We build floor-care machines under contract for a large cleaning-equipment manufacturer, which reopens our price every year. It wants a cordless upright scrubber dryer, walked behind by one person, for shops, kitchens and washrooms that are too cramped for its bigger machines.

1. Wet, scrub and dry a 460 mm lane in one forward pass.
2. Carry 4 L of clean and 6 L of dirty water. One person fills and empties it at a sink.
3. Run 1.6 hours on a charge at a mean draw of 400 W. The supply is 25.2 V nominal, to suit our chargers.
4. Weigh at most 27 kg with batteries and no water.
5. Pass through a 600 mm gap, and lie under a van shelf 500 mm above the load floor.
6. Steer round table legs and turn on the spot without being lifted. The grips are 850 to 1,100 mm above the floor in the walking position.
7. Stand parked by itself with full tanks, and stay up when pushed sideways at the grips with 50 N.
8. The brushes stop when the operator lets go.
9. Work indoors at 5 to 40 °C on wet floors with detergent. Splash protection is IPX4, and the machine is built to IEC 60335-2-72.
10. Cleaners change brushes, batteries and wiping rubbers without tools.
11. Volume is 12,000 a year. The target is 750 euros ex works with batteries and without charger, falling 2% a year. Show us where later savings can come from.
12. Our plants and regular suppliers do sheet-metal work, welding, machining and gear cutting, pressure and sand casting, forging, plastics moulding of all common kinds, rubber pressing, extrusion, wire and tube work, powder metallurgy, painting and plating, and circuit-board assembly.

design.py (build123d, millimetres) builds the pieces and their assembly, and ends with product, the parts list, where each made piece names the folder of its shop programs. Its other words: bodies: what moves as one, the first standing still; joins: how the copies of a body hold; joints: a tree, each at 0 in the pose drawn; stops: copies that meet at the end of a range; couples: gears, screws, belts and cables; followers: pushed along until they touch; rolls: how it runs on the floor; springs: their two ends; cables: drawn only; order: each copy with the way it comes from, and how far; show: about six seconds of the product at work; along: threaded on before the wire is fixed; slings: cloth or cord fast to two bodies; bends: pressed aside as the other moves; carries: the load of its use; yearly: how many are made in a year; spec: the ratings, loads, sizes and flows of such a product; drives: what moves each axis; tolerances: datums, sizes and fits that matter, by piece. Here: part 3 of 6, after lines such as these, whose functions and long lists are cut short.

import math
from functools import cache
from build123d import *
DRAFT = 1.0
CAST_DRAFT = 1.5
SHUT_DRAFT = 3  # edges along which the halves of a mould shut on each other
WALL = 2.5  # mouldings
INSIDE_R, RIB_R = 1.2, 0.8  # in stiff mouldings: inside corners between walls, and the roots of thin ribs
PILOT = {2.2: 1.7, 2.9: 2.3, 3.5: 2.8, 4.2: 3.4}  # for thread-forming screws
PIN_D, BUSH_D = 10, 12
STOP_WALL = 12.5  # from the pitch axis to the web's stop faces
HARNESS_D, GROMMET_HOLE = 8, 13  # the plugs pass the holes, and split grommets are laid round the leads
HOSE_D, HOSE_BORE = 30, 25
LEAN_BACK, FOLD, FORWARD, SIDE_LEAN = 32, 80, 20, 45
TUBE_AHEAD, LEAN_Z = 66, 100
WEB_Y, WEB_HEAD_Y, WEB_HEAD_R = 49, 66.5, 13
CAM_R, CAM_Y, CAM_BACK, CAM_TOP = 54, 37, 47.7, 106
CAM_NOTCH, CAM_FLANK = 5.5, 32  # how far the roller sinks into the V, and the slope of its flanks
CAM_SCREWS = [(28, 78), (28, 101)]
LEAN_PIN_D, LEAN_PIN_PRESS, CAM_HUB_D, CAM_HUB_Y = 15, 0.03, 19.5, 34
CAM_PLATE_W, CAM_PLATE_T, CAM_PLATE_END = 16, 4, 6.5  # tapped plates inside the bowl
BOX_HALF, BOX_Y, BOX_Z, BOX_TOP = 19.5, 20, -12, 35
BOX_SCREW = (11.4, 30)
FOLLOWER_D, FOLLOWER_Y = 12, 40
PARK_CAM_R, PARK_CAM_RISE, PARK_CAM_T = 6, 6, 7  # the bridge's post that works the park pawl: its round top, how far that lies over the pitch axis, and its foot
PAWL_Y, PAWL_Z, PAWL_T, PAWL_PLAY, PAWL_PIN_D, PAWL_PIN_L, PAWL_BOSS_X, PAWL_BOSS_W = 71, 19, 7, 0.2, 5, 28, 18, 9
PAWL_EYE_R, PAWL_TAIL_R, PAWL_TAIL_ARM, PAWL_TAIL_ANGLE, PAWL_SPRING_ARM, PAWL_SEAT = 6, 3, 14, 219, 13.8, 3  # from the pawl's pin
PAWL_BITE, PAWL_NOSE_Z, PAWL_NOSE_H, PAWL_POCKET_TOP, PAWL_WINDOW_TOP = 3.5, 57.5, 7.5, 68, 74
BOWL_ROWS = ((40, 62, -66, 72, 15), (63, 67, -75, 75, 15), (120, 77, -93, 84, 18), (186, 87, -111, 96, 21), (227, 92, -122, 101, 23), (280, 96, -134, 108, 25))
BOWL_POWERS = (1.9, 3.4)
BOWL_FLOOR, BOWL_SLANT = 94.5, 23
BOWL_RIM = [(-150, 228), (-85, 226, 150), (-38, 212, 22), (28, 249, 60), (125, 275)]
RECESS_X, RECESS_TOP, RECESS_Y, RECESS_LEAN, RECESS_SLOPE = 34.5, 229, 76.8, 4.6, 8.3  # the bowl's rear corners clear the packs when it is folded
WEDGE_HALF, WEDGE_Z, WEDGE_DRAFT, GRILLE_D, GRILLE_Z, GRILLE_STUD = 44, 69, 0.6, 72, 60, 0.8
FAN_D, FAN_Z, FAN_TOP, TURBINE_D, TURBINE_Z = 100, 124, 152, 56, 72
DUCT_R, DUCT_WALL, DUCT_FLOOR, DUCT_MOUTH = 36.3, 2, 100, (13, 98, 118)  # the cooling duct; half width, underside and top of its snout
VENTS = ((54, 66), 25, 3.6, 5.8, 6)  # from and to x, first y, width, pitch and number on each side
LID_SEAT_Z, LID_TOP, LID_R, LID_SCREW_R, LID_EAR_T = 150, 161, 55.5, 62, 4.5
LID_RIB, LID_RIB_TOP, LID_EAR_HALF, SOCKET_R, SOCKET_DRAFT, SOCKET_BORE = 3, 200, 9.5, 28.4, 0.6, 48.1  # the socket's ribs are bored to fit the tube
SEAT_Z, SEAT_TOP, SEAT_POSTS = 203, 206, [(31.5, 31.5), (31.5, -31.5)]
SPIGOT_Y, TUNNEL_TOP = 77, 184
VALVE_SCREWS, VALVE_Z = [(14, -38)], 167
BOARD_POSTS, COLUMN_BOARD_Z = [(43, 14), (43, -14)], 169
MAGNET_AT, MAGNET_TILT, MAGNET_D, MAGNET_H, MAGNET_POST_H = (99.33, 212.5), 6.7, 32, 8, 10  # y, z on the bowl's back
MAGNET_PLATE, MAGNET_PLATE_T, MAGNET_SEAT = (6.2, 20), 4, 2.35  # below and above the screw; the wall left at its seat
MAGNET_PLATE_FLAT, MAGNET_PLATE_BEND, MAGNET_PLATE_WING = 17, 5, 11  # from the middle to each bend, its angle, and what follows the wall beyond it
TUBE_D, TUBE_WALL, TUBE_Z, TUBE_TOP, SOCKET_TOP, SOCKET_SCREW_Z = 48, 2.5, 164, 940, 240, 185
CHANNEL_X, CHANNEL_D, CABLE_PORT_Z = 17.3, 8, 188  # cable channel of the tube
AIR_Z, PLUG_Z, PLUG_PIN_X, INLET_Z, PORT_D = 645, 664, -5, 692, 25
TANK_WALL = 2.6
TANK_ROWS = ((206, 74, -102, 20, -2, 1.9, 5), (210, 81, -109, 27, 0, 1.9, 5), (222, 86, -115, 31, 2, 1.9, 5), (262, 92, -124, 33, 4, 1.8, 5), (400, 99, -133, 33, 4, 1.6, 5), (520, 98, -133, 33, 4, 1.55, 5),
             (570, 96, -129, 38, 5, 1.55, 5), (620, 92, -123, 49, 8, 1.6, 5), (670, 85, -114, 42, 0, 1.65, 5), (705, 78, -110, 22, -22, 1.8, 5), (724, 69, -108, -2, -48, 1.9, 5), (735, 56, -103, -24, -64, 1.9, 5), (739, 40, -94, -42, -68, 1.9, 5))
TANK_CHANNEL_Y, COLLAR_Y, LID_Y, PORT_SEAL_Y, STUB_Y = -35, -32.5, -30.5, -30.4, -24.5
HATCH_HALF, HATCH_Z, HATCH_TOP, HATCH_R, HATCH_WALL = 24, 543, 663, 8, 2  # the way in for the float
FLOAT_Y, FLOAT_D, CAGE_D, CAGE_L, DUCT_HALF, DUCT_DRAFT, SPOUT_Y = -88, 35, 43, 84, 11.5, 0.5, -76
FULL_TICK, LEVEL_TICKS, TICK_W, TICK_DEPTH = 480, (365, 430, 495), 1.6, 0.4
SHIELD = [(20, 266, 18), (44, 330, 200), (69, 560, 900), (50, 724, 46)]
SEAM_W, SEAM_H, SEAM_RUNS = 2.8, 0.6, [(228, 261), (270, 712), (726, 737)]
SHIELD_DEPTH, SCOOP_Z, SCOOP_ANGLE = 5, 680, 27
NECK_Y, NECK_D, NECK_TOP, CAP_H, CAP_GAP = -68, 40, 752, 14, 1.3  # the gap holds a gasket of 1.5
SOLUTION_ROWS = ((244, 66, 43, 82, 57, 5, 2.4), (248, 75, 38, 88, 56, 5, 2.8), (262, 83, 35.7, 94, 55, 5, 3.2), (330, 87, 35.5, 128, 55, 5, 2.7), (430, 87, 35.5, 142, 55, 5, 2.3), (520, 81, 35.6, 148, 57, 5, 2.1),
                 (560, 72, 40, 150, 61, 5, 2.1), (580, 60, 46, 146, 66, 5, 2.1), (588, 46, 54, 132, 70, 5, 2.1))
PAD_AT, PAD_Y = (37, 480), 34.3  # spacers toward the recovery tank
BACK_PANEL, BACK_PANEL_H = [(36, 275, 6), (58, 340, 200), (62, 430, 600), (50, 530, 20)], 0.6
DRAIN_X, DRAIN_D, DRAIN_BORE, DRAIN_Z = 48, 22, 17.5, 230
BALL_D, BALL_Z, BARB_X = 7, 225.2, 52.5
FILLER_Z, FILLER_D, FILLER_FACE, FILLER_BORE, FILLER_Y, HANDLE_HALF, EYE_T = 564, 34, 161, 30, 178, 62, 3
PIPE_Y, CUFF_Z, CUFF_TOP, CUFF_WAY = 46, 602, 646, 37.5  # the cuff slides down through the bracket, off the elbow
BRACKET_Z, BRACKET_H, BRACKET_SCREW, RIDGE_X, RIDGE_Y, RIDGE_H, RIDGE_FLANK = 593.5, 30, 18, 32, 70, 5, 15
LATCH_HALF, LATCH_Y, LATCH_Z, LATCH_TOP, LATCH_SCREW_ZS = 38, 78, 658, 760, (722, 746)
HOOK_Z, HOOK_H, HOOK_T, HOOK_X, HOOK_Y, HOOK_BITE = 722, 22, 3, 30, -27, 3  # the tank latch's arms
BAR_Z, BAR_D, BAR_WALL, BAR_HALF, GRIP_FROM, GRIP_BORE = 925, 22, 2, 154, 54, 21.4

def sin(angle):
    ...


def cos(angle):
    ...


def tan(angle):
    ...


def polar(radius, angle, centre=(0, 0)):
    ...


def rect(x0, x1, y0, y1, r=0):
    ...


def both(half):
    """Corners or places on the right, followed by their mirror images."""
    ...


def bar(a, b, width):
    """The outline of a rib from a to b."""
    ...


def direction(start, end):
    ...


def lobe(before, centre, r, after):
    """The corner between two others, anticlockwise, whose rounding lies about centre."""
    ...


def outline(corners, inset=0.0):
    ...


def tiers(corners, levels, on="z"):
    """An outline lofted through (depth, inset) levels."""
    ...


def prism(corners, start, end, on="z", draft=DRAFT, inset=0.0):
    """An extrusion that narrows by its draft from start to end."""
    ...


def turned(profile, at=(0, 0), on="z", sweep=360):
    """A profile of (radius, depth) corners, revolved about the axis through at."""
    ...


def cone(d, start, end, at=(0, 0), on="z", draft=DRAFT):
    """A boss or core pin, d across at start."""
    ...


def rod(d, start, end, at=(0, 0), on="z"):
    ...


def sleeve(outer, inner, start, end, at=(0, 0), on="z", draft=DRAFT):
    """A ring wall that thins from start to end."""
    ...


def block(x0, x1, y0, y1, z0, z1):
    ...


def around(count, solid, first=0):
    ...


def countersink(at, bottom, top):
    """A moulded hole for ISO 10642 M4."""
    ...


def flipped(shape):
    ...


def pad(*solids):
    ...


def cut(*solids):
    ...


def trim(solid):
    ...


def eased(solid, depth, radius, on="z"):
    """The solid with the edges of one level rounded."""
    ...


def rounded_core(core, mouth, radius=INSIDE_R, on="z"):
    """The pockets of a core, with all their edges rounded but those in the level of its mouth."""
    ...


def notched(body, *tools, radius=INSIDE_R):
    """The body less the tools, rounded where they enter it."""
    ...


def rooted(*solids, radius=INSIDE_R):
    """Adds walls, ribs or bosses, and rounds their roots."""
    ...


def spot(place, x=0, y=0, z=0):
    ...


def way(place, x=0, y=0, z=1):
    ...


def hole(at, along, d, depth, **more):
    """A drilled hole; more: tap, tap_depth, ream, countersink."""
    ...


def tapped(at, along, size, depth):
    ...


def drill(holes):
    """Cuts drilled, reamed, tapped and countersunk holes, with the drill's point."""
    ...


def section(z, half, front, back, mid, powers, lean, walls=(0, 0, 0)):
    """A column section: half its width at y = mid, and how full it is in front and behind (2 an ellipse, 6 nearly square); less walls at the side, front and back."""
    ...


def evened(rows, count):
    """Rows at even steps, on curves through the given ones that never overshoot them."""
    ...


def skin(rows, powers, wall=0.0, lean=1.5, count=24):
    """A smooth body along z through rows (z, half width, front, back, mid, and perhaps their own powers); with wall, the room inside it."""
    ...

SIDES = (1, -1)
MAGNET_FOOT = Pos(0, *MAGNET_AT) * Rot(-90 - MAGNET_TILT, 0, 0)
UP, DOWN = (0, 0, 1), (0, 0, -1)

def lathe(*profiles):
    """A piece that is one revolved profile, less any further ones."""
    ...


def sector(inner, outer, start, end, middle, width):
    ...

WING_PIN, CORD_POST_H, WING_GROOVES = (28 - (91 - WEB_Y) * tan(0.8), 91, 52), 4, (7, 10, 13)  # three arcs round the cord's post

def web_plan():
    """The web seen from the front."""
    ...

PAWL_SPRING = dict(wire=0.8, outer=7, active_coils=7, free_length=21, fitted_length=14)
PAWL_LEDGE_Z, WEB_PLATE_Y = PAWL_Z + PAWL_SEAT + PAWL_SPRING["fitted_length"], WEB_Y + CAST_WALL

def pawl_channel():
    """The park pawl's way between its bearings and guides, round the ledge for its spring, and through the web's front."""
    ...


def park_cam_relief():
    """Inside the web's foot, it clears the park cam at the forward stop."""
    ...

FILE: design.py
@cache
def web_casting():
    back = TUBE_AHEAD + STOP_WALL
    tail = TUBE_AHEAD + (STOP_WALL - 20 * sin(FORWARD)) / cos(FORWARD)
    side = [(WEB_Y, -21), (tail - tan(FORWARD), -21), (back, -STOP_WALL * tan(FORWARD / 2)), (back, 26, 6), (99, 44, 5), (99, 60, 8), (WEB_HEAD_Y, 84, 8), (WEB_HEAD_Y, 120), (WEB_Y, 120)]
    with BuildPart() as web:
        pad(prism(web_plan(), WEB_Y, 101, "y", 0.8))
        cut(prism([(x, z - 10 * (z < 0), r) for x, z, r in web_plan()[:4]] + [(12, 92, 6), (-12, 92, 6)] + [(x, z - 10 * (z < 0), r) for x, z, r in web_plan()[-4:]], 101, WEB_PLATE_Y, "y", 1, 5))
        pad(prism(rect(-PAWL_BOSS_X, 13.6, PAWL_Z - PAWL_BOSS_W / 2, PAWL_Z + PAWL_BOSS_W / 2), WEB_Y, back + 1, "y"))  # the pawl's bearings
        cut(*[cone(5, WEB_Y, PAWL_Y - PAWL_PIN_D, (s * 10.2, PAWL_Z), "y", 2) for s in SIDES])  # cored from under the balancer box
        trim(prism(side, -40, 40, "x", 0))
        pad(*[prism(bar((-24, a), (24, b), 3.4), WEB_Y + 3, WEB_Y + 14, "y", 3) for a, b in ((44, 68), (68, 44))])
        pad(prism(rect(-7, 7, PAWL_Z, PAWL_WINDOW_TOP + 3.4, 2), WEB_Y + 3, WEB_Y + 14, "y", CAST_DRAFT))  # its guides
        cut(pawl_channel(), park_cam_relief())
        cut(cone(LEAN_PIN_D + 1.6, WEB_HEAD_Y + 0.5, WEB_Y - 0.5, (0, LEAN_Z), "y", 1.5))
        x, y, z = WING_PIN
        cut(*[Pos(0, y, z) * Rot(130, 0, 0) * turned([(r - 1, s * (x + 1)), (r - 0.6, s * (x - 0.9)), (r + 0.6, s * (x - 0.9)), (r + 1, s * (x + 1))], on="x", sweep=80) for r in WING_GROOVES for s in SIDES])
    return web.part


PAWL_PIN_AT = ((PAWL_Y - WEB_Y) * tan(DRAFT) - PAWL_BOSS_X, PAWL_Y, PAWL_Z)
WEB_HOLES = [hole((-14, TUBE_AHEAD, 0), (1, 0, 0), BUSH_D - 0.2, 30, ream=BUSH_D), hole((0, WEB_HEAD_Y, LEAN_Z), (0, -1, 0), LEAN_PIN_D + 1.8, 20, ream=LEAN_PIN_D + 2, countersink=LEAN_PIN_D + 3),
             *[hole((s * BOX_SCREW[0], WEB_Y, BOX_SCREW[1]), (0, 1, 0), 3.8, 4.5) for s in SIDES], tapped(WING_PIN, (-1, 0, 0), 5, 7.5),
             hole(PAWL_PIN_AT, (1, 0, 0), PAWL_PIN_D - 0.2, PAWL_PIN_L + 1.5, ream=PAWL_PIN_D - 0.02, countersink=PAWL_PIN_D + 0.8)]


@cache
def make_joint_web():
    with BuildPart() as web:
        add(web_casting())
        drill(WEB_HOLES)
    return web.part


def pawl_lift():
    """How far the park cam holds the pawl out of the lock, with the column leaning back as drawn."""
    pin, top = (PAWL_Y, PAWL_Z), polar(PARK_CAM_RISE, 90 + LEAN_BACK, (TUBE_AHEAD, 0))
    reach = math.dist(pin, top)
    spread = math.degrees(math.acos((reach ** 2 + PAWL_TAIL_ARM ** 2 - (PARK_CAM_R + PAWL_TAIL_R) ** 2) / (2 * reach * PAWL_TAIL_ARM)))
    return PAWL_TAIL_ANGLE - direction(pin, top) % 360 + spread


PAWL_LIFT, PAWL_BORE = pawl_lift(), PAWL_PIN_D + 0.2


def pawl_outline():
    """About its pin, as it locks: the nose, the shoulder that stops on the web, the spring's seat, the tail and the eye."""
    tip, shoulder, chin, coil_r = CAM_BACK - PAWL_BITE - PAWL_Y, WEB_PLATE_Y - PAWL_Y, PAWL_NOSE_Z - PAWL_Z, PAWL_SPRING["outer"] / 2
    heel, toe = [(*polar(PAWL_SPRING_ARM + reach, 180 + PAWL_LIFT, polar(PAWL_SEAT, 90 + PAWL_LIFT)), 0.6) for reach in (-coil_r - 1.2, coil_r - 0.3)]
    throat, back = (-6.5, -5.5, 1.5), (1.5, 25, 30)
    return [(-12, chin + 14.5, 8), (tip, chin + PAWL_NOSE_H, 1), (tip, chin, 1), (shoulder, chin, 0.6), (shoulder, chin - 5, 2), (-9, 23, 6), heel, toe,
            lobe(toe, polar(PAWL_TAIL_ARM, PAWL_TAIL_ANGLE), PAWL_TAIL_R, throat), throat, lobe(throat, (0, 0), PAWL_EYE_R, back), back]


@cache
def make_park_pawl():
    """It locks the lean while the column is parked on its forward stop or folded. Its spring presses it in; off centre it rides on the cam disc's back until the pocket comes."""
    with BuildPart() as pawl:
        pad(prism(pawl_outline(), 0, PAWL_T, draft=0))
        cut(rod(PAWL_BORE, -1, PAWL_T + 1))
    return pawl.part


@cache
def make_pawl_spring():
    return coil(PAWL_SPRING)


FOLLOWER_Z = LEAN_Z - CAM_R + CAM_NOTCH - FOLLOWER_D / 2
STOP_LUG_R, STOP_LUG_D, STOP_LUG_L = 49.2, 9, 15.5
STOP_LUG_ANGLE = SIDE_LEAN + math.degrees(math.asin((28 + STOP_LUG_D / 2) / (STOP_LUG_R)))


def cam_notch(wall):
    """The V in the cam's rim, which centres the column; with a wall, the metal behind it."""
    apex = FOLLOWER_Z + (FOLLOWER_D / 2 + wall) / cos(CAM_FLANK)
    return [(0, apex, 3 + wall), (-30, apex - 30 * tan(CAM_FLANK)), (30, apex - 30 * tan(CAM_FLANK))]


@cache
def cam_casting():
    """A ribbed half disc. At work the balancer's roller centres the column, and further out the hand carries it; parked, the pawl stands in the pocket in its back."""
    centre, face = (0, LEAN_Z), CAM_BACK - 3
    with BuildPart() as cam:
        pad(cone(2 * CAM_R, CAM_BACK, CAM_Y, centre, "y", 1.5) & prism(rect(-60, 60, 0, CAM_TOP + 4), CAM_BACK, CAM_Y, "y", 1.5))
        cut((cone(2 * CAM_R - 9, CAM_Y, face, centre, "y", 3) & prism(rect(-60, 60, 0, CAM_TOP), CAM_Y, face, "y", 3)) - prism(cam_notch(4.5), CAM_Y, face, "y", -3))
        pad(*[prism(bar(polar(10, a, centre), polar(CAM_R - 3, a, centre), 2.6), face + 1, CAM_Y + 0.5, "y", 3) for a in (180, 225, 270, 315, 360)])
        pad(*[prism(bar(polar(34, a, centre), polar(CAM_R - 3, a, centre), 2.4), face + 1, CAM_Y + 0.5, "y", 3) for a in (234, 243, 252, 261, 279, 288, 297, 306)])
        pad((cone(26, CAM_BACK, CAM_Y, centre, "y", 3) & prism(rect(-20, 20, 0, CAM_TOP + 6), CAM_BACK, CAM_Y, "y", 1.5)) - above_floor(-0.6))  # the eye of the lean pin rises to the bowl's slanted floor
        pad(cone(CAM_HUB_D, CAM_Y + 1, CAM_HUB_Y, centre, "y", 2), *[cone(16, face + 1, CAM_Y, at, "y", 3) for at in both(CAM_SCREWS)])
        for s in SIDES:  # stops
            (x, z), r = polar(STOP_LUG_R, 270 + s * STOP_LUG_ANGLE, centre), STOP_LUG_D / 2 + 0.15
            pad(prism(rect(x - r, x + r, z - r, z - r + STOP_LUG_L, r - 0.05), CAM_BACK - 1, WEB_Y + 7, "y", 2))
        cut(*[cone(10.4, CAM_BACK, CAM_Y + 4.5, at, "y", 4) for at in both(CAM_SCREWS)], *[cone(6, CAM_Y + 4.5, CAM_Y, at, "y", 4) for at in both(CAM_SCREWS)], cone(LEAN_PIN_D - 0.5, CAM_HUB_Y, CAM_BACK, centre, "y", 2))
        cut(prism(cam_notch(0), CAM_BACK, CAM_Y, "y", -DRAFT))
        pocket, floor = rect(-PAWL_T / 2 - 1.5 * PAWL_PLAY, PAWL_T / 2 + 1.5 * PAWL_PLAY, PAWL_NOSE_Z - 1, PAWL_POCKET_TOP, 0.8), CAM_BACK - PAWL_BITE - 0.7
        pad(prism(pocket, face + 1, floor - 2.3, "y", 3, -3))
        cut(prism(pocket, floor, CAM_BACK + 1, "y", -3))
    return cam.part


CAM_HOLES = [hole((0, CAM_HUB_Y, LEAN_Z), (0, 1, 0), LEAN_PIN_D - 0.2, 16, ream=LEAN_PIN_D, countersink=LEAN_PIN_D + 0.8)]


CAM_PLATE_PITCH = CAM_SCREWS[1][1] - CAM_SCREWS[0][1]
CAM_PLATE_EDGE = rect(-CAM_PLATE_W / 2, CAM_PLATE_W / 2, -CAM_PLATE_END, CAM_PLATE_PITCH + CAM_PLATE_END, 2.5)
CAM_PLATE_HOLES = [tapped((0, y, CAM_PLATE_T), DOWN, 5, CAM_PLATE_T + 2) for y in (0, CAM_PLATE_PITCH)]


@cache
def make_cam_plate():
    """It drops into a slot of the bowl, and spreads the pull of two cam screws over the wall."""
    with BuildPart() as plate:
        pad(prism(CAM_PLATE_EDGE, 0, CAM_PLATE_T, draft=0))
        drill(CAM_PLATE_HOLES)
    return plate.part


@cache
def make_cam_disc():
    with BuildPart() as cam:
        add(cam_casting())
        drill(CAM_HOLES)
    return cam.part


LEAN_PIN_END = WEB_HEAD_Y + 1.2
LEAN_PIN_PROFILE = [(0, CAM_HUB_Y - 1.8), (9.25, CAM_HUB_Y - 1.8), (9.25, CAM_HUB_Y), ((LEAN_PIN_D + LEAN_PIN_PRESS) / 2, CAM_HUB_Y), ((LEAN_PIN_D + LEAN_PIN_PRESS) / 2, CAM_BACK - 1), (LEAN_PIN_D / 2 - 0.02, CAM_BACK), (LEAN_PIN_D / 2 - 0.02, LEAN_PIN_END - 0.5),
                    (LEAN_PIN_D / 2 - 0.5, LEAN_PIN_END), (0, LEAN_PIN_END)]
LEAN_PIN_HOLES = [tapped((0, 0, LEAN_PIN_END), DOWN, 6, 12)]


@cache
def make_lean_pin():
    """Pressed into the cam disc up to its head; it turns in the web's two bushes."""
    with BuildPart() as pin:
        pad(turned(LEAN_PIN_PROFILE))
        drill(LEAN_PIN_HOLES)
    return pin.part


SLIDER_HALF, SLIDER_Y, SLIDER_Z = 7.6, 27, 10
FORK_YS, FOLLOWER_PIN_D, FOLLOWER_PIN_L = ((32.4, 36.4), (45.4, 48.55)), 5, 16  # the two ears of the slider
SPRING_TOP = FOLLOWER_Z - 14


def box_form(inset):
    return eased(prism(rect(-BOX_HALF, BOX_HALF, BOX_Z, BOX_TOP, 3), WEB_Y + (inset > 0), BOX_Y + inset, "y", inset=inset), BOX_Y + inset, 2.8 - inset, "y")


def slider_gap():
    """Its sides and its top lean, where the mould shuts."""
    half, end = SLIDER_HALF + 0.1, SLIDER_Y - 0.2
    lean = (WEB_Y - end) * tan(SHUT_DRAFT)
    return prism(both([(half, end), (half + lean, WEB_Y)]), BOX_TOP - 5, BOX_TOP + 5, draft=0) & prism([(end, BOX_TOP - 3.8), (WEB_Y, BOX_TOP - 4), (WEB_Y, BOX_TOP + lean), (end, BOX_TOP)], -15, 15, "x", 0)


def slider_window():
    """Between the slider's legs."""
    return prism(rect(-10, 10, FOLLOWER_Y - 7.6, FOLLOWER_Y + 3.6), SLIDER_Z, SPRING_TOP, draft=SHUT_DRAFT)


@cache
def make_balancer_box():
    room = prism(rect(-BOX_HALF, BOX_HALF, BOX_Z, BOX_TOP), WEB_Y + 1, BOX_Y + WALL, "y", inset=WALL)
    guides = [prism(rect(s * (SLIDER_HALF + 0.2), s * (SLIDER_HALF + 2.4), BOX_Z, BOX_TOP), BOX_Y + 1, WEB_Y + 2, "y", 0.5) for s in SIDES]
    with BuildPart() as box:
        pad(box_form(0))
        cut(*rounded_core(Part(room.cut(*guides).solids()), WEB_Y + 1, RIB_R, "y"))
        pad(*[cone(7, BOX_Y + 1, WEB_Y, (s * BOX_SCREW[0], BOX_SCREW[1]), "y", 0.5) for s in SIDES], prism(rect(-1, 1, BOX_Z + 1, BOX_TOP - 1), BOX_Y + 1, SLIDER_Y - 0.2, "y"))
        cut(*[cone(PILOT[3.5] + 0.1, WEB_Y, BOX_Y + WALL, (s * BOX_SCREW[0], BOX_SCREW[1]), "y", 0.5) for s in SIDES])
        cut(slider_gap())
    return box.part


@cache
def slider_moulding():
    """It straddles the spring, which the box's guides keep between its legs. Its two ears stay inside the roller's outline, and share its load: 5 MPa on the pin at rest, 10 on the cam's flank."""
    middle, roof, r = FOLLOWER_Y - 2, SPRING_TOP + 4.5, FOLLOWER_D / 2 - 0.8
    ear = prism([(-7.5, roof - 1), (7.5, roof - 1), (r - 0.5, FOLLOWER_Z + r, r), (0.5 - r, FOLLOWER_Z + r, r)], 20, 50, "y", 0)
    with BuildPart() as slider:
        pad(prism(rect(-SLIDER_HALF, SLIDER_HALF, SLIDER_Y, WEB_Y - 0.2, 1), SLIDER_Z, roof, draft=0.5))
        cut(cone(BALANCER_SPRING["outer"] + 0.9, SLIDER_Z, SPRING_TOP, (0, middle), draft=0.6), slider_window())
        cut(prism(rect(-10, 10, 20, FORK_YS[0][0]), roof, roof - 2, draft=0.5))
        pad(*[prism(rect(-7.3, 7.3, *ys, 1), roof - 0.5, FOLLOWER_Z + r + 1, draft=0.5) & ear for ys in FORK_YS])
    return slider.part


SLIDER_HOLES = [hole((0, FORK_YS[0][0], FOLLOWER_Z), (0, 1, 0), FOLLOWER_PIN_D - 0.2, FOLLOWER_PIN_L + 2, ream=FOLLOWER_PIN_D - 0.05)]
FOLLOWER_PROFILE = [(2.55, 0.2), (FOLLOWER_D / 2 - 0.4, 0.2), (FOLLOWER_D / 2, 0.6), (FOLLOWER_D / 2, 8.4), (FOLLOWER_D / 2 - 0.4, 8.8), (2.55, 8.8)]


@cache
def make_balancer_slider():
    with BuildPart() as slider:
        add(slider_moulding())
        drill(SLIDER_HOLES)
    return slider.part


@cache
def make_cam_follower_ring():
    return lathe(FOLLOWER_PROFILE)


BALANCER_SPRING = dict(wire=2.5, outer=15, active_coils=8, free_length=47.5, fitted_length=round(SPRING_TOP - BOX_Z - WALL - 0.3, 1))  # 150 N in the notch, 270 N on the rim
TRIGGER_SPRING = dict(wire=0.7, outer=7, active_coils=7, free_length=20, fitted_length=14)


def coil(spring):
    return lathe(rect(spring["outer"] / 2 - spring["wire"], spring["outer"] / 2, 0, spring["fitted_length"]))


@cache
def make_balancer_spring():
    return coil(BALANCER_SPRING)


# ---------------------------------------------------------------- bowl and turbine

def floor_z(y):
    return BOWL_FLOOR + y * tan(BOWL_SLANT)


def wedge_back(z):
    """The inside of the wall that carries the cam disc."""
    return CAM_Y - 3.4 + (z - WEDGE_Z) * tan(WEDGE_DRAFT)

def pack_recesses(inset):
    """The two corners that are set back for the packs, or with an inset the wall round them."""
    rear = Pos(RECESS_X, RECESS_Y - inset, RECESS_TOP) * Rot(-RECESS_LEAN, 0, 0) * Rot(0, 0, -RECESS_SLOPE) * block(-40, 120, 0, 100, -200, 40)
    recess = rear & prism(rect(RECESS_X, 140, 0, 160), 70, RECESS_TOP + inset, inset=-inset - (RECESS_TOP - 70) * tan(DRAFT) + 1)
    recess = recess.fillet(1.5 + inset, [e for e in recess.edges() if min((e @ t).Y for t in (0, 1)) < 100 and min((e @ t).X for t in (0, 1)) < 100 and max((e @ t).Z for t in (0, 1)) > 100])
    return [recess, flipped(recess)]


def above_floor(lift):
    return prism([(-160, floor_z(-160) + lift), (160, floor_z(160) + lift), (160, 300), (-160, 300)], -120, 120, "x", 0)


def wedge_form(inset):
    wedge = prism([(-WEDGE_HALF, CAM_Y + 3), (-WEDGE_HALF, -48, 42), (WEDGE_HALF, -48, 42), (WEDGE_HALF, CAM_Y + 3)], 120, WEDGE_Z + inset, inset=inset) - prism([(wedge_back(z) if inset else CAM_Y, z) for z in (0, 130)] + [(60, 130), (60, 0)], -60, 60, "x", 0)
    return eased(wedge.fillet(3, [edge for edge in wedge.edges() if edge.center().Y > 0 and abs((edge % 0.5).Z) > 0.9]), WEDGE_Z + inset, INSIDE_R) if inset else wedge


def ring_wall():
    """The turbine's well, with rounded feet on the slanted floor."""
    room = above_floor(WALL / cos(BOWL_SLANT))
    return room - notched(room, turned([(LID_R - 3.1, 70), (LID_R + 0.7, 70), (LID_R, LID_SEAT_Z), (LID_R - 2.4, LID_SEAT_Z)])) - wedge_form(WALL)


def bowl_form(inset):
    """The bowl with its slanted floor, the wedge under it and the hose tunnel; with an inset, the room in it."""
    body = skin(BOWL_ROWS, BOWL_POWERS, inset, 0, 10) & above_floor(inset / cos(BOWL_SLANT))
    floor = min(body.faces(), key=lambda f: (f.center() - Vector(0, 0, BOWL_FLOOR)).length)
    body, wedge = body.fillet(6 - inset, floor.edges()), wedge_form(inset)
    grille = eased(cone(GRILLE_D - 2 * inset, WEDGE_Z + 4, GRILLE_Z + inset, (0, -1), draft=3), GRILLE_Z + inset, 4 - inset)
    tunnel = eased(prism(rect(-18.5, 18.5, SPIGOT_Y - 18, 130, 16), 100, TUNNEL_TOP + inset, inset=-inset), TUNNEL_TOP + inset, INSIDE_R + inset)
    if inset:
        return notched(body.fuse(wedge, grille), tunnel, *pack_recesses(inset))
    form = body.fuse(wedge)
    return form.fillet(INSIDE_R, new_edges(body, wedge, combined=form)).fuse(grille).cut(tunnel, *pack_recesses(0))


LID_SCREWS_AT = [polar(LID_SCREW_R, a) for a in (45, 135, 225, 315)]
HARNESS_HOLE, WATER_HOLE, GROMMET_Z, WEEP_Y = (27.5, 58.5), (-27.5, 58.5), 126, -64


LEAD_ZS = (116, 121)


def lead_slot(grow):
    """The way of the turbine's leads through the ring wall."""
    return both([(2.9 + grow, 112 - grow), (3.6 + grow, LID_SEAT_Z + 0.2)])


def duct_slot(grow):
    """The way of the cooling duct through the front of the ring wall."""
    return both([(DUCT_MOUTH[0] + grow, DUCT_MOUTH[1] - grow), (DUCT_MOUTH[0] + 0.7 + grow, LID_SEAT_Z + 0.2)])


def vent_slots():
    """The motor's cooling air leaves the bowl downward, behind the wedge."""
    (x0, x1), y, width, pitch, count = VENTS
    return [prism(rect(s * x0, s * x1, y + k * pitch, y + k * pitch + width, 1.5), floor_z(y + k * pitch) + 6, floor_z(y + k * pitch) - 2) for s in SIDES for k in range(count)]


def magnet_plate_section(wing):
    t, a = MAGNET_PLATE_T, MAGNET_PLATE_BEND
    knee = lambda r: (MAGNET_PLATE_FLAT + r * tan(a / 2), r - t, r)
    tip = lambda r: polar(wing, -a, polar(r, 90 - a, (MAGNET_PLATE_FLAT, -t)))
    return both([knee(t), tip(t), tip(2 * t), knee(2 * t)])


MAGNET_PLATE_AT = MAGNET_FOOT * Pos(0, 0, -MAGNET_SEAT - MAGNET_PLATE_T)


def magnet_seat():
    """The magnet plate's bed in the rear wall, open to the rim."""
    return MAGNET_PLATE_AT * prism(magnet_plate_section(MAGNET_PLATE_WING + 0.3), MAGNET_PLATE[0] + 0.2, -70, "y", 0)


def grille_slots():
    slots = []
    for inner, outer, count in ((6.5, 13, 5), (15, 21.5, 8), (23.5, 30, 10)):
        slots += [Pos(0, -1) * sector(inner, outer, GRILLE_Z - 1, GRILLE_Z + 3, 360 * k / count + 90, 360 / count - 115 / (inner + outer) * 2) for k in range(count)]
    return slots


@cache
def bowl_moulding():
    with BuildPart() as bowl:
        pad(bowl_form(0))
        cut(bowl_form(WALL))
        pad(ring_wall())
        pad(*[(cone(13.4, 70, LID_SEAT_Z, at, draft=1.5) + prism(bar(Vector(at) * 0.86, at, 6), 70, LID_SEAT_Z, draft=0.6)) & above_floor(1) for at in LID_SCREWS_AT])
        cut(*[cone(8.4, 68, LID_SEAT_Z - 15, at, draft=1.5) for at in LID_SCREWS_AT], *[cone(PILOT[4.2], LID_SEAT_Z, LID_SEAT_Z - 16, at, draft=0.5) for at in LID_SCREWS_AT])
        pad(*[cone(HOSE_BORE + 1, TUNNEL_TOP + 1, TUNNEL_TOP + 1 + reach, (0, SPIGOT_Y), draft=0.6) for reach in (-19, 19)])
        cut(*[cone(HOSE_BORE - 3.4, TUNNEL_TOP + 1 + reach, TUNNEL_TOP + 1, (0, SPIGOT_Y), draft=0.6) for reach in (-19, 19)])
        cut(prism([*BOWL_RIM, (125, 300), (-150, 300)], -120, 120, "x", 0))
        cut(prism(lead_slot(0), LID_R - 6, LID_R + 4, "x", 0), prism(duct_slot(0), -LID_R - 4, 8 - LID_R, "y", 0), *vent_slots())
        pad((cone(21, 110, GROMMET_Z + 3, HARNESS_HOLE) & above_floor(1)) - pack_recesses(1)[0])
        cut(cone(16, 110, GROMMET_Z, HARNESS_HOLE), rod(GROMMET_HOLE, 110, GROMMET_Z + 3, HARNESS_HOLE))
        cut(*grille_slots(), cone(9, 130, 100, WATER_HOLE), cone(3, 75, 55, (0, WEEP_Y)))
        for x, z in both(CAM_SCREWS[:1]):  # slots for the cam plates
            slot = lambda wall: rect(x - CAM_PLATE_W / 2 - wall, x + CAM_PLATE_W / 2 + wall, wedge_back(z) - CAM_PLATE_T - wall, CAM_Y - 1)
            pad(prism(slot(2.2), WEDGE_Z + 1, z + 11, draft=0.6) - prism(slot(0.3), WEDGE_Z, z + 12, draft=-0.6) - prism(rect(x - 4, x + 4, 20, CAM_Y), z - 3.5, z + 12, draft=-DRAFT))
        pad(cone(8, GRILLE_Z + 1, GRILLE_Z - GRILLE_STUD, (0, -1), draft=10))
        cut(magnet_seat())
        cut(*[rod(5.5, CAM_Y + 1, CAM_Y - 4, at, "y") for at in both(CAM_SCREWS)], rod(CAM_HUB_D + 0.3, CAM_Y + 0.01, CAM_Y - 4, (0, LEAN_Z), "y"))
    return bowl.part


@cache
def make_magnet_post():
    """It carries the magnet down between the packs when the column is folded."""
    r, top = MAGNET_D / 2, MAGNET_POST_H
    return lathe([(2.7, 0), (5.2, 0), (5.4, top - WALL, 0.8), (r - WALL, top - WALL, 0.8), (r + 0.3 - WALL, 0), (r + 0.3, 0), (r, top, 1), (2.85, top)])


MAGNET_PLATE_HOLES = [tapped((0, 0, MAGNET_PLATE_T), DOWN, 5, MAGNET_PLATE_T + 2)]


@cache
def make_magnet_plate():
    """The magnet's nut, inside the bowl: it takes the pull out to the side walls of the bowl's nose."""
    with BuildPart() as plate:
        pad(prism(magnet_plate_section(MAGNET_PLATE_WING), MAGNET_PLATE[0], -MAGNET_PLATE[1], "y", 0))
        drill(MAGNET_PLATE_HOLES)
    return plate.part


BOWL_HOLES = [hole(spot(MAGNET_FOOT), way(MAGNET_FOOT, z=-1), 5.5, 4)]


@cache
def make_bowl():
    with BuildPart() as bowl:
        add(bowl_moulding())
        drill(BOWL_HOLES)
    return bowl.part


@cache
def make_turbine():
    """A bypass vacuum motor: the air enters the fan shell from above and leaves under its rim; cooling air enters at the foot of the can and leaves by its slots."""
    r = FAN_D / 2
    with BuildPart() as case:
        pad(turned([(0, TURBINE_Z), (TURBINE_D / 2, TURBINE_Z, 2), (TURBINE_D / 2, FAN_Z), (r, FAN_Z, 2), (r, FAN_TOP - 6, 4), (r - 12, FAN_TOP - 3, 10), (18, FAN_TOP), (13, FAN_TOP), (13, FAN_TOP - 3), (r - 2, FAN_TOP - 8), (r - 2, FAN_Z + 5), (4.05, FAN_Z + 5), (4.05, FAN_Z - 4), (16, FAN_Z - 4),
                    (16, TURBINE_Z + 10), (4.05, TURBINE_Z + 10), (4.05, TURBINE_Z + 3), (0, TURBINE_Z + 3)]))
        cut(*[sector(37, 46, FAN_Z - 1, FAN_Z + 6, 45 * k, 28) for k in range(8)])
        cut(*around(6, sector(8, 15.5, TURBINE_Z, TURBINE_Z + 10, 0, 42)), *around(6, sector(15, TURBINE_D / 2 + 1, FAN_Z - 10, FAN_Z - 5, 30, 30)))
    return case.part


@cache
def make_turbine_rotor():
    with BuildPart() as rotor:
        pad(turned([(0, TURBINE_Z + 3.1), (4, TURBINE_Z + 3.1), (4, TURBINE_Z + 13), (15.5, TURBINE_Z + 13), (15.5, FAN_Z - 8), (4, FAN_Z - 8), (4, FAN_Z + 6), (43, FAN_Z + 6), (43, FAN_Z + 7), (6, FAN_Z + 7), (6, FAN_TOP - 8), (0, FAN_TOP - 8)]))
        pad(*around(9, prism(bar((14, 0), (38, 19), 1), FAN_Z + 6.5, FAN_TOP - 11, draft=0)))
    return rotor.part


@cache
def make_lower_mount():
    """Its ring stands on the grille, and parts the motor's dry cooling air, which comes in at the middle, from the wet exhaust."""
    r = TURBINE_D / 2
    with BuildPart() as mount:
        pad(turned([(r - 7, TURBINE_Z - 4), (r + 2.5, TURBINE_Z - 4), (r + 2.5, TURBINE_Z + 6), (r - 0.6, TURBINE_Z + 6), (r - 0.6, TURBINE_Z), (r - 7, TURBINE_Z)]))
        pad(sleeve(49.4, 41.6, TURBINE_Z - 3, GRILLE_Z + WALL - 0.7, (0, -1), draft=4))
    return mount.part


BAND = (FAN_D / 2 - 1.1, LID_R - 2.4, FAN_Z + 3, FAN_TOP - 9)


@cache
def make_turbine_band():
    return lathe(rect(*BAND))


@cache
def make_lead_seal():
    """Pushed into the ring wall's slot, which squeezes its lip by an eighth, it keeps the exhaust out of the board's room."""
    with BuildPart() as seal:
        pad(prism(lead_slot(0.45), LID_R - 2.4, LID_R + 0.6, "x", 6))
        cut(*[rod(2.2, LID_R - 3, LID_R + 1, (0, z), "x") for z in LEAD_ZS])
    return seal.part


def duct_floor(lift):
    """All above the duct's floor, which slants like the bowl's."""
    return prism([*[(y, DUCT_FLOOR + lift + y * tan(BOWL_SLANT)) for y in (-70, 45)], (45, 160), (-70, 160)], -60, 60, "x", 0)


def duct_bores():
    """The snout's bore, and the holes for the turbine's leads."""
    half, low, high = DUCT_MOUTH
    return [prism(rect(DUCT_WALL - half, half - DUCT_WALL, low + DUCT_WALL, high - DUCT_WALL, 2), -LID_R - 3, -TURBINE_D / 2 - 2, "y", 0.5), *[rod(2.2, DUCT_R - DUCT_WALL - 1, DUCT_R + 1, (0, z), "x") for z in LEAD_ZS]]


@cache
def make_cooling_duct():
    """A cup round the motor's cooling slots, whose rim seals under the fan shell, inside the exhaust ports. Its snout leads that air through the ring wall into the dry room of the bowl, and its tongue shuts the slot."""
    half, low, high = DUCT_MOUTH
    with BuildPart() as duct:
        pad(rod(2 * DUCT_R, 80, FAN_Z + 0.3) & duct_floor(0), prism(rect(-half + 0.2, half - 0.2, low + 0.2, high, 1), -LID_R + 1, -TURBINE_D / 2, "y", 0))
        pad(prism(duct_slot(0.25), -LID_R - 2, 8 - LID_R, "y", 0) & sleeve(2 * LID_R + 1.2, 2 * BAND[1], low - 1, LID_SEAT_Z + 1, draft=0))
        cut(rod(2 * (DUCT_R - DUCT_WALL), 80, FAN_Z + 1) & duct_floor(DUCT_WALL / cos(BOWL_SLANT)), rod(TURBINE_D - 0.8, 80, FAN_Z))
        cut(*duct_bores())
    return duct.part


@cache
def make_upper_mount():
    return lathe([(14, FAN_TOP), (18, FAN_TOP), (27, FAN_TOP - 1.4), (27, LID_TOP - 3), (19, LID_TOP - 3), (18, LID_TOP - 2.1), (15, LID_TOP - 2.1), (14, LID_TOP - 3)])


def socket_r(z):
    return SOCKET_R - (z - LID_TOP) * tan(SOCKET_DRAFT)


def lid_rib():
    """From the socket to a seat post."""
    post = math.hypot(*SEAT_POSTS[0])
    blend = prism([(0, LID_SEAT_Z), (post, LID_SEAT_Z), (post, LID_RIB_TOP), (SOCKET_R - 0.8, LID_RIB_TOP, 4), (SOCKET_R - 0.8, LID_RIB_TOP + 5), (0, LID_RIB_TOP + 5)], -15, 15, "y", 0)
    return prism(bar((SOCKET_R - 2, 0), (post, 0), LID_RIB + 0.9), LID_TOP - 1, SEAT_Z - 0.2, draft=SOCKET_DRAFT) & blend


def lid_buttress():
    """From a seat post it forks to both sides of a screw, and ends in that screw's ear."""
    post, end = math.hypot(*SEAT_POSTS[0]), LID_SCREW_R + 5.5
    slope = prism([(0, LID_SEAT_Z), (end, LID_SEAT_Z), (end - 0.3, LID_SEAT_Z + 9), (post + 3, LID_RIB_TOP), (0, LID_RIB_TOP)], -15, 15, "y", 0)
    fork = lambda grow: [(post, -3.2 - grow), (LID_SCREW_R - 5, -LID_EAR_HALF - grow), (end + 2, -LID_EAR_HALF - grow), (end + 2, LID_EAR_HALF + grow), (LID_SCREW_R - 5, LID_EAR_HALF + grow), (post, 3.2 + grow)]
    pocket = [(post + 6.5, -3.4, 1), (LID_SCREW_R - 4.5, LID_RIB - LID_EAR_HALF, 3), (end + 4, LID_RIB - LID_EAR_HALF), (end + 4, LID_EAR_HALF - LID_RIB), (LID_SCREW_R - 4.5, LID_EAR_HALF - LID_RIB, 3), (post + 6.5, 3.4, 1)]
    with BuildPart() as buttress:
        pad(prism(fork(0), LID_SEAT_Z, LID_RIB_TOP, draft=SOCKET_DRAFT) & slope)
        cut(eased(prism(pocket, LID_SEAT_Z + LID_EAR_T, LID_RIB_TOP + 1, draft=-SOCKET_DRAFT), LID_SEAT_Z + LID_EAR_T, 0.9), rod(2 * LID_R - 3, LID_SEAT_Z, LID_TOP - 2))
    return buttress.part


@cache
def lid_moulding():
    """The handle's moment goes from the deep socket through four buttresses straight to the screws. Eight ribs in the drafted bore guide the tube."""
    r = TUBE_D / 2
    with BuildPart() as lid:
        pad(turned([(LID_R - 2.6, LID_SEAT_Z), (LID_R, LID_SEAT_Z), (LID_R - 0.3, LID_TOP, 4.5), (SOCKET_R, LID_TOP, 2), (socket_r(SOCKET_TOP), SOCKET_TOP), (r + 0.15 + (SOCKET_TOP - TUBE_FOOT) * tan(SOCKET_DRAFT), SOCKET_TOP), (r + 0.15, TUBE_FOOT),
                    (13, TUBE_FOOT), (12.8, LID_TOP - 3), (LID_R - 2.9, LID_TOP - 3, 1.5)]))
        pad(*around(4, lid_rib(), 45))
        fillet(edges(Select.NEW).filter_by(lambda edge: edge.center().Z < LID_RIB_TOP), INSIDE_R)
        pad(*around(8, prism(rect(r - 0.9, r + 3, -2.7, 2.7), TUBE_FOOT, SOCKET_TOP - 2, draft=SOCKET_DRAFT), 22.5))
        pad(*around(4, lid_buttress(), 45))
        pad(*[cone(12, LID_TOP - 1, SEAT_Z, at, draft=2.2) for at in both(SEAT_POSTS)])
        rooted(*[cone(7, LID_TOP - 1, z, at) for places, z in ((both(VALVE_SCREWS), VALVE_Z), (BOARD_POSTS, COLUMN_BOARD_Z)) for at in places])
        cut(*[cone(7, LID_TOP - 3, SEAT_Z - 11, at, draft=2) for at in both(SEAT_POSTS)], *[cone(5, SEAT_Z, SEAT_Z - 9, at, draft=0.5) for at in both(SEAT_POSTS)], *[cone(4.8, LID_SEAT_Z + LID_EAR_T, LID_SEAT_Z, at) for at in LID_SCREWS_AT])
        cut(*[cone(PILOT[2.9], z, LID_TOP - 2, at, draft=0.5) for places, z in ((both(VALVE_SCREWS), VALVE_Z), (BOARD_POSTS, COLUMN_BOARD_Z)) for at in places])
    return lid.part


SOCKET_FACE = socket_r(SOCKET_SCREW_Z)
LID_HOLES = [*[hole((0, s * SOCKET_FACE, SOCKET_SCREW_Z), (0, -s, 0), 4.5, 4.5) for s in SIDES], hole((SOCKET_FACE, 0, CABLE_PORT_Z), (-1, 0, 0), 9, 5)]


@cache
def make_motor_lid():
    with BuildPart() as lid:
        add(lid_moulding())
        cut(rod(SOCKET_BORE, TUBE_FOOT, SOCKET_TOP))
        drill(LID_HOLES)
    return lid.part


DRAIN_Y = SOLUTION_ROWS[0][4]
OUTLET_SEAL_Z = DRAIN_Z - 12


def seat_form(inset, start, end):
    """The bowl's outline at the seat plate's level, set in."""
    _, half, front, back, mid = min(evened(BOWL_ROWS, 400), key=lambda row: abs(row[0] - SEAT_Z))
    line = section(start, half - inset, front + inset, back - inset, mid, BOWL_POWERS, 0)
    y = RECESS_Y - inset - (RECESS_TOP - SEAT_Z) * tan(RECESS_LEAN)
    corner = prism([(RECESS_X + 0.5 - inset, y + inset * tan(RECESS_SLOPE), 1.5 + inset), (RECESS_X + 100, y - 100 * tan(RECESS_SLOPE)), (RECESS_X + 100, 150), (RECESS_X + 0.5 - inset, 150)], start, end, draft=0)
    return Solid.extrude(Face(line), Vector(0, 0, end - start)).cut(corner, flipped(corner))


SEAT_INSET = WALL + 1.3


@cache
def make_seat_seal():
    """Stretched round the seat plate, it closes the gap to the bowl, so that spills run off by the hose's hole, away from the board."""
    with BuildPart() as seal:
        pad(skin(BOWL_ROWS, BOWL_POWERS, WALL - 0.3, 0, 10) & block(-120, 120, -150, 150, SEAT_Z - 1.5, SEAT_TOP))
        cut(*pack_recesses(WALL - 0.3), seat_form(SEAT_INSET + 0.15, SEAT_Z, SEAT_TOP), seat_form(SEAT_INSET + 2.2, SEAT_Z - 2.5, SEAT_Z + 1))
    return seal.part


@cache
def make_seat_plate():
    """It carries both tanks; the pin in its socket lifts the solution tank's ball off its seat."""
    socket, barb, collar = (DRAIN_X, DRAIN_Y), (BARB_X, DRAIN_Y), 2 * socket_r(SEAT_Z) + 0.6
    with BuildPart() as plate:
        pad(seat_form(SEAT_INSET, SEAT_Z, SEAT_TOP))
        pad(sleeve(collar + 5.4, collar, SEAT_Z, SEAT_TOP + 14, draft=0.6), prism(rect(-DRAIN_X - 14, 14 - DRAIN_X, DRAIN_Y - 1.6, DRAIN_Y + 1.6), SEAT_TOP - 1, SOLUTION_ROWS[0][0], draft=0.7))
        pad(turned([(7.4, SEAT_Z), (11.6, SEAT_Z), (11.3, OUTLET_SEAL_Z + 8), (9, OUTLET_SEAL_Z + 8), (8.9, OUTLET_SEAL_Z), (7.6, OUTLET_SEAL_Z), (7.4, SEAT_TOP)], socket))
        pad(cone(3.4, SEAT_TOP, BALL_Z - BALL_D / 2, socket, draft=1.8), turned([(0, SEAT_Z - 12), (2.05, SEAT_Z - 12), (2.3, SEAT_Z), (0, SEAT_Z)], barb))
        pad(cone(4.5, SEAT_Z, SEAT_Z - 12, (0, PIPE_Y)))  # the stub on which it is gated, clear of the seal
        cut(rod(collar, SEAT_Z, SEAT_TOP), rod(HOSE_D + 1, SEAT_Z, SEAT_TOP, (0, SPIGOT_Y)), cone(3, SEAT_TOP, SEAT_Z - 12, barb, draft=0.7))
        cut(*[countersink(at, SEAT_Z, SEAT_TOP) for at in both(SEAT_POSTS)])
    return plate.part


@cache
def make_outlet_seal():
    """The rubber cup in which the solution tank's outlet rocks."""
    return lathe([(5.4, 0), (9.1, 0), (9.1, 10), (6.6, 10), (5.4, 9)])


VALVE_Y = -54


@cache
def make_valve_body():
    with BuildPart() as valve:
        pad(prism(rect(-17, 17, VALVE_Y - 9, VALVE_Y + 9, 1), VALVE_Z + 1, VALVE_Z + 19, draft=0), prism(rect(-19, 19, VALVE_Y - 9, -33, 2), VALVE_Z, VALVE_Z + 1, draft=0))
        pad(rod(9, -21, 21, (VALVE_Y, VALVE_Z + 10), "x"), rod(4.2, -29, 29, (VALVE_Y, VALVE_Z + 10), "x"), rod(8, VALVE_Y, VALVE_Y - 38, (0, VALVE_Z + 10), "y"))
        cut(*[rod(3.2, VALVE_Z, VALVE_Z + 1, at) for at in both(VALVE_SCREWS)], rod(2.5, -29, 29, (VALVE_Y, VALVE_Z + 10), "x"))
    return valve.part


@cache
def make_valve_coil():
    with BuildPart() as solenoid:
        pad(prism(rect(-11, 11, VALVE_Z - 1, VALVE_Z + 24, 2), VALVE_Y - 9, VALVE_Y - 36, "y", 0))
        cut(rod(8, VALVE_Y, VALVE_Y - 38, (0, VALVE_Z + 10), "y"))
    return solenoid.part


# ---------------------------------------------------------------- tube, tanks and latch block

TUBE_FOOT = TUBE_Z - 3
CABLE_HOLE_ZS = (CABLE_PORT_Z, 875)
CHANNEL_RIB = rect(CHANNEL_X - CHANNEL_D / 2 - 1.6, TUBE_D, -CHANNEL_D / 2 - 1.7, CHANNEL_D / 2 + 1.7, CHANNEL_D / 2 + 1.6)


def tube_section():
    """The extrusion: an air duct, and a cable channel beside it."""
    r = TUBE_D / 2
    duct = Face(Wire.make_circle(r - TUBE_WALL)) - Face(outline(CHANNEL_RIB))
    return Face(Wire.make_circle(r)) - duct - Pos(CHANNEL_X, 0) * Face(Wire.make_circle(CHANNEL_D / 2))


TUBE_HOLES = [*[hole((0, s * TUBE_D / 2, SOCKET_SCREW_Z), (0, -s, 0), PILOT[4.2], 3) for s in SIDES], *[hole((0, TUBE_D / 2, z), (0, -1, 0), PILOT[4.2], 3) for z in LATCH_SCREW_ZS],
              hole((0, -TUBE_D / 2, AIR_Z), (0, 1, 0), PORT_D, 8), hole((0, -TUBE_D / 2, INLET_Z), (0, 1, 0), PORT_D - 3, TUBE_D + 1), hole((-TUBE_D / 2, 0, BAR_Z), (1, 0, 0), BAR_D, TUBE_D + 1),
              *[hole((TUBE_D / 2, 0, z), (-1, 0, 0), 9, 3.4) for z in CABLE_HOLE_ZS], hole((-TUBE_D / 2, 0, BRACKET_Z + BRACKET_SCREW), (1, 0, 0), PILOT[4.2], 3),
              hole((PLUG_PIN_X, 0.5 - TUBE_D / 2, PLUG_Z - 2), (0, 1, 0), 3.8, TUBE_D + 1, ream=3.95)]


@cache
def make_support_tube():
    with BuildPart() as tube:
        extrude(Pos(0, 0, TUBE_FOOT) * tube_section(), TUBE_TOP - TUBE_FOOT, UP)
        drill(TUBE_HOLES)
    return tube.part


@cache
def make_duct_plug():
    """Pushed down onto a cross pin and set in sealant, it shuts the air duct above its port."""
    with BuildPart() as plug:
        pad(rod(TUBE_D - 2 * TUBE_WALL - 0.1, 0, 8))
        cut(prism(CHANNEL_RIB, 0, 8, draft=0, inset=-0.05), cone(24, 8, 3, (-4, 0), draft=5))
    return plug.part


def tank_channel(wall):
    return prism(both([(36.5, TANK_CHANNEL_Y, 5), (38, -12), (44, 70)]), 150, 800, draft=0, inset=-wall)


def spout(d, root, end, wall, at):
    """A tank's neck with a fillet at its root, or with a wall the room in it."""
    out, r = math.copysign(1, end - root), d / 2 - wall
    end += out * (wall > 0)
    return turned([(0, root - 6 * out), (d / 2 + 1.6, root - 6 * out), (d / 2 + 1.6, root - wall * out), (r, root - wall * out, 1 + wall), (r, end), (0, end)], at)


def ticks(tank, inward, *places):
    """The level marks, engraved where these blocks meet a tank's wall."""
    return [place - Pos(*inward) * (tank & block(-200, 200, -200, 200, place.center().Z - 5, place.center().Z + 5)) for place in places]


def shield_recess(body, wall):
    """The shield in the tank's front, which deepens into the grip scoop."""
    scoop = prism([(-108 + wall, SCOOP_Z), (-108 + wall + 60 * tan(SCOOP_ANGLE), SCOOP_Z + 60), (-150, SCOOP_Z + 60), (-150, SCOOP_Z)], -70, 70, "x", 0)
    recess = tiers(both(SHIELD), [(-145, -5 - wall), (-60, 9 - wall)], "y") - (Pos(0, SHIELD_DEPTH, 0) * body - scoop)
    floor = lambda across: [e for e in recess.edges() if min((e @ t).Y for t in (0, 1)) > -144 and across == (abs((e @ 0.5).X) < 1 and abs((e @ 0.5).Z - SCOOP_Z) < 25)]
    recess = recess.fillet(10 - wall, floor(True))
    return recess.fillet(2.5 + wall, floor(False))


@cache
def tank_form(wall):
    """The recovery tank with its shield in front, its channel for the tube and its neck; with a wall, the room in it."""
    ends = block(-120, 120, -150, 80, TANK_ROWS[0][0] + wall, TANK_ROWS[-1][0] - wall)
    body = skin(TANK_ROWS, (), wall, 1.5, 40)
    tank = ((body & ends) if wall else body).cut(shield_recess(body, wall), tank_channel(wall)) + spout(NECK_D, TANK_ROWS[-1][0], NECK_TOP, wall, (0, NECK_Y))
    if wall:
        return tank
    seam = [Pos(0, -SEAM_H, 0) * (tank & block(-SEAM_W / 2, SEAM_W / 2, -150, -80, *run)) for run in SEAM_RUNS]
    return tank.cut(*ticks(tank, (0, TICK_DEPTH, 0), block(4, 18, -150, -100, FULL_TICK, FULL_TICK + TICK_W))).fuse(*seam)


def hatch(grow):
    return rect(-HATCH_HALF - grow, HATCH_HALF + grow, HATCH_Z - grow, HATCH_TOP + grow, HATCH_R + grow)


TANK_HOLES = [hole((0, TANK_CHANNEL_Y, INLET_Z), (0, -1, 0), PORT_D, 4)]


@cache
def make_recovery_tank():
    with BuildPart() as tank:
        pad(tank_form(0))
        cut(tank_form(TANK_WALL))
        cut(prism(hatch(HATCH_WALL), TANK_CHANNEL_Y + 1, TANK_CHANNEL_Y - 5, "y", 0))
        drill(TANK_HOLES)
    return tank.part

def ribbed_cap(d, neck):
    """A screw cap with a disc and a stud for its tether; an unscrewing core moulds its thread. Past the neck's rim its bore steps in, and keeps the gasket when the cap is off."""
    bore, roof = neck / 2, CAP_H - WALL
    with BuildPart() as cap:
        pad(turned([(0, CAP_H), (d / 2 - 1, CAP_H, 1.5), (d / 2 - 0.8, 0), (bore + 0.6, 0), (bore + 0.13, 0.8), (bore + 0.02, roof - CAP_GAP), (bore - 0.1, roof - CAP_GAP + 0.2), (bore - 0.11, roof), (0, roof)]))
        pad(*around(36, prism(rect(d / 2 - 1.6, d / 2, -0.8, 0.8), 0, CAP_H - 2, draft=0.6)), turned([(0, CAP_H - 1), (9, CAP_H - 1), (8.9, CAP_H + 0.7), (4, CAP_H + 0.7), (3.9, CAP_H + 2, 0.9), (0, CAP_H + 2)]))
    return cap.part


@cache
def make_drain_cap():
    return ribbed_cap(47, NECK_D)


@cache
def make_filler_cap():
    """Air follows the water in through its nipple and a duckbill valve."""
    with BuildPart() as cap:
        add(ribbed_cap(42, FILLER_D))
        pad(cone(3.6, CAP_H - WALL, CAP_H - WALL - 4))
        cut(cone(1.7, CAP_H - WALL - 4, CAP_H + 2))
    return cap.part


@cache
def make_port_seal():
    """A saddle on the tube, into which both stubs of the recovery tank plug."""
    with BuildPart() as seal:
        pad(prism(rect(-16, 16, AIR_Z - 16, INLET_Z + 16, 14), PORT_SEAL_Y, -14, "y", 0))
        cut(rod(TUBE_D + 0.06, 600, 750), *[rod(PORT_D - 4.4, -40, 0, (0, z), "y") for z in (AIR_Z, INLET_Z)])
    return seal.part


def port_stub(z, end):
    """The stub that plugs into the port seal, and its bore, which is blind at end."""
    r = PORT_D / 2
    stub = turned([(0, STUB_Y), (r - 2.4, STUB_Y), (r - 1.35, STUB_Y - 1.4), (r - 1.25, LID_Y), (0, LID_Y)], (0, z), "y")
    return stub, cone(PORT_D - 6.4, STUB_Y, end, (0, z), "y", 0.7)


def catch_lug():
    """One of the two lugs behind which the tank latch hooks."""
    root, tip = HOOK_X - HOOK_BITE - 2.2, HOOK_X - 0.3
    side = [(root - 3.6, COLLAR_Y - 1), (root, COLLAR_Y - 1), (root, HOOK_Y), (tip, HOOK_Y + 0.05), (tip - 0.1, HOOK_Y + 1.4), (tip - 2.4, HOOK_Y + 4), (root - 3.3, HOOK_Y + 4)]
    return prism(side, HOOK_Z - 4, HOOK_Z + 12, draft=0) & prism(rect(15, 35, HOOK_Z - 3, HOOK_Z + 10), COLLAR_Y - 1, HOOK_Y + 5, "y")


@cache
def collar_moulding():
    """Welded on the recovery tank's back, it frames the hatch and carries the latch's lugs. Its spout is shut at the end, and throws the dirty water at the side walls, away from the float."""
    neck = HOOK_X - HOOK_BITE - 2
    plate = both([(30.5, HATCH_Z - 8, 8), (30.5, INLET_Z + 12, 6), (neck, HOOK_Z - 8, 6), (neck, HOOK_Z + 11, 2)])
    stub, bore = port_stub(INLET_Z, SPOUT_Y + WALL)
    with BuildPart() as collar:
        pad(prism(plate, TANK_CHANNEL_Y, COLLAR_Y, "y", 2), prism(hatch(HATCH_WALL), TANK_CHANNEL_Y, TANK_CHANNEL_Y - 7, "y"), catch_lug(), flipped(catch_lug()))
        pad(stub, cone(PORT_D + 7, COLLAR_Y, LID_Y, (0, INLET_Z), "y", 3), eased(cone(PORT_D, TANK_CHANNEL_Y, SPOUT_Y, (0, INLET_Z), "y"), SPOUT_Y, 2, "y"))
        cut(bore, prism(hatch(0), COLLAR_Y, TANK_CHANNEL_Y - 7, "y", 0.5))
    return collar.part


COLLAR_HOLES = [hole((-PORT_D / 2 + 0.5, SPOUT_Y + 12, INLET_Z), (1, 0, 0), 17, PORT_D + 1)]


@cache
def make_tank_collar():
    with BuildPart() as collar:
        add(collar_moulding())
        drill(COLLAR_HOLES)
    return collar.part


@cache
def air_pipe_moulding():
    """The hatch's lid with the air duct. It pulls out by its tab, with float and filter, for rinsing."""
    stub, bore = port_stub(AIR_Z, FLOAT_Y - 10.5)
    duct = [(-DUCT_HALF, AIR_Z - DUCT_HALF, 1), (DUCT_HALF, AIR_Z - DUCT_HALF, 1), (DUCT_HALF, AIR_Z + DUCT_HALF, DUCT_HALF - 0.5), (-DUCT_HALF, AIR_Z + DUCT_HALF, DUCT_HALF - 0.5)]
    with BuildPart() as lid:
        pad(prism(hatch(4), COLLAR_Y, LID_Y, "y", 2), prism(hatch(-2), COLLAR_Y, COLLAR_Y - 9.5, "y", 0.5) - prism(hatch(-3.8), COLLAR_Y - 9.5, COLLAR_Y, "y"))
        pad(stub, prism(duct, COLLAR_Y, FLOAT_Y - 13, "y", DUCT_DRAFT), prism(rect(-14, 14, HATCH_Z + 6, HATCH_Z + 8, 0.8), LID_Y, LID_Y + 5, "y"))
        cut(bore)
    return lid.part


CAGE = Pos(0, FLOAT_Y, AIR_Z - DUCT_HALF + (COLLAR_Y - FLOAT_Y) * tan(DUCT_DRAFT)) * Rot(-DUCT_DRAFT, 0, 0)
CAGE_BORE = 17
AIR_PIPE_HOLES = [hole(spot(CAGE), way(CAGE), CAGE_BORE, 10)]


@cache
def make_air_pipe():
    with BuildPart() as lid:
        add(air_pipe_moulding())
        drill(AIR_PIPE_HOLES)
    return lid.part


@cache
def make_lid_seal():
    """A band round the lid's skirt."""
    with BuildPart() as band:
        pad(prism(hatch(0.15), COLLAR_Y, COLLAR_Y - 8, "y", 0.5))
        cut(prism(hatch(-2.15), COLLAR_Y, COLLAR_Y - 8, "y", 0.5))
    return band.part


CAGE_SKIRT = 12


@cache
def make_float_cage():
    """A roof with the ball's seat, and four fingers. The ball of 11 g lies 50 below the seat and takes 95 Pa to lift; 15 L/s through the filter makes under 60."""
    r = CAGE_D / 2
    with BuildPart() as cage:
        pad(turned([(CAGE_BORE / 2, 0), (r - 0.1, 0, 1.5), (r + 0.2, -CAGE_SKIRT), (r - 3.1, -CAGE_SKIRT), (r - 3.3, -WALL, 1), (11, -WALL)]))
        pad(*around(4, prism(rect(r - 3.05, r - 0.35, -3.5, 3.5), -CAGE_SKIRT, 1 - CAGE_L, draft=0.5), 45))
    return cage.part


def solution_channel(wall):
    """The way of the suction hose."""
    floors = [(200, PIPE_Y + 46), (243 + wall / 2, PIPE_Y + 46), (320, PIPE_Y + 19), (620, PIPE_Y + 19)]
    return Solid.make_loft([Pos(0, 0, z) * outline(both([(28, 0), (28 - y * tan(6.5), y, 10)]), -wall) for z, y in floors], ruled=True)


@cache
def solution_form(wall):
    ends = block(-120, 120, 0, 200, SOLUTION_ROWS[0][0] + wall, SOLUTION_ROWS[-1][0] - wall)
    body = skin(SOLUTION_ROWS, (), wall, 1.5, 32)
    r = FILLER_D / 2 + 3.5 - wall
    filler = turned([(0, FILLER_FACE - 27), (r + 0.4, FILLER_FACE - 27), (r, FILLER_FACE - wall, 0 if wall else 1), (0, FILLER_FACE - wall)], (0, FILLER_Z), "y")
    panel = (Pos(0, BACK_PANEL_H, 0) * body) & tiers(both(BACK_PANEL), [(85, wall / 2), (160, wall / 2 + 2)], "y")
    tank = ((body & ends) if wall else body).fuse(panel, filler)
    tank = tank.fillet(1 + wall, [e for e in tank.edges() if e.geom_type == GeomType.BSPLINE and all(math.hypot(p.X, p.Z - FILLER_Z) < FILLER_D / 2 + 4.5 for p in (e @ 0, e @ 0.5))])
    top = SOLUTION_ROWS[-1][0] - wall
    flank = [(top + rise, (rise + 0.5) * tan(RIDGE_FLANK) + part * wall) for rise, part in ((-0.5, 0), (1.6, 0.68), (RIDGE_H, 0.75))]
    ridges = [tiers(rect(s * RIDGE_X - 9, s * RIDGE_X + 9, RIDGE_Y - 5, RIDGE_Y + 5), flank) for s in SIDES]
    pads = [cone(16, PAD_Y + 2 + wall, PAD_Y + wall, at, "y", 70) for at in both([PAD_AT])]
    marks = [] if wall else ticks(tank, (-TICK_DEPTH, 0, 0), *[block(50, 100, 64, 78, z, z + TICK_W) for z in LEVEL_TICKS])
    return tank.cut(solution_channel(wall), *marks).fuse(spout(DRAIN_D, SOLUTION_ROWS[0][0], DRAIN_Z, wall, (DRAIN_X, DRAIN_Y)), *ridges, *pads)


SOLUTION_HOLES = [hole((0, FILLER_FACE, FILLER_Z), (0, -1, 0), FILLER_BORE, 4), hole((DRAIN_X, DRAIN_Y, DRAIN_Z), UP, DRAIN_BORE, 15)]
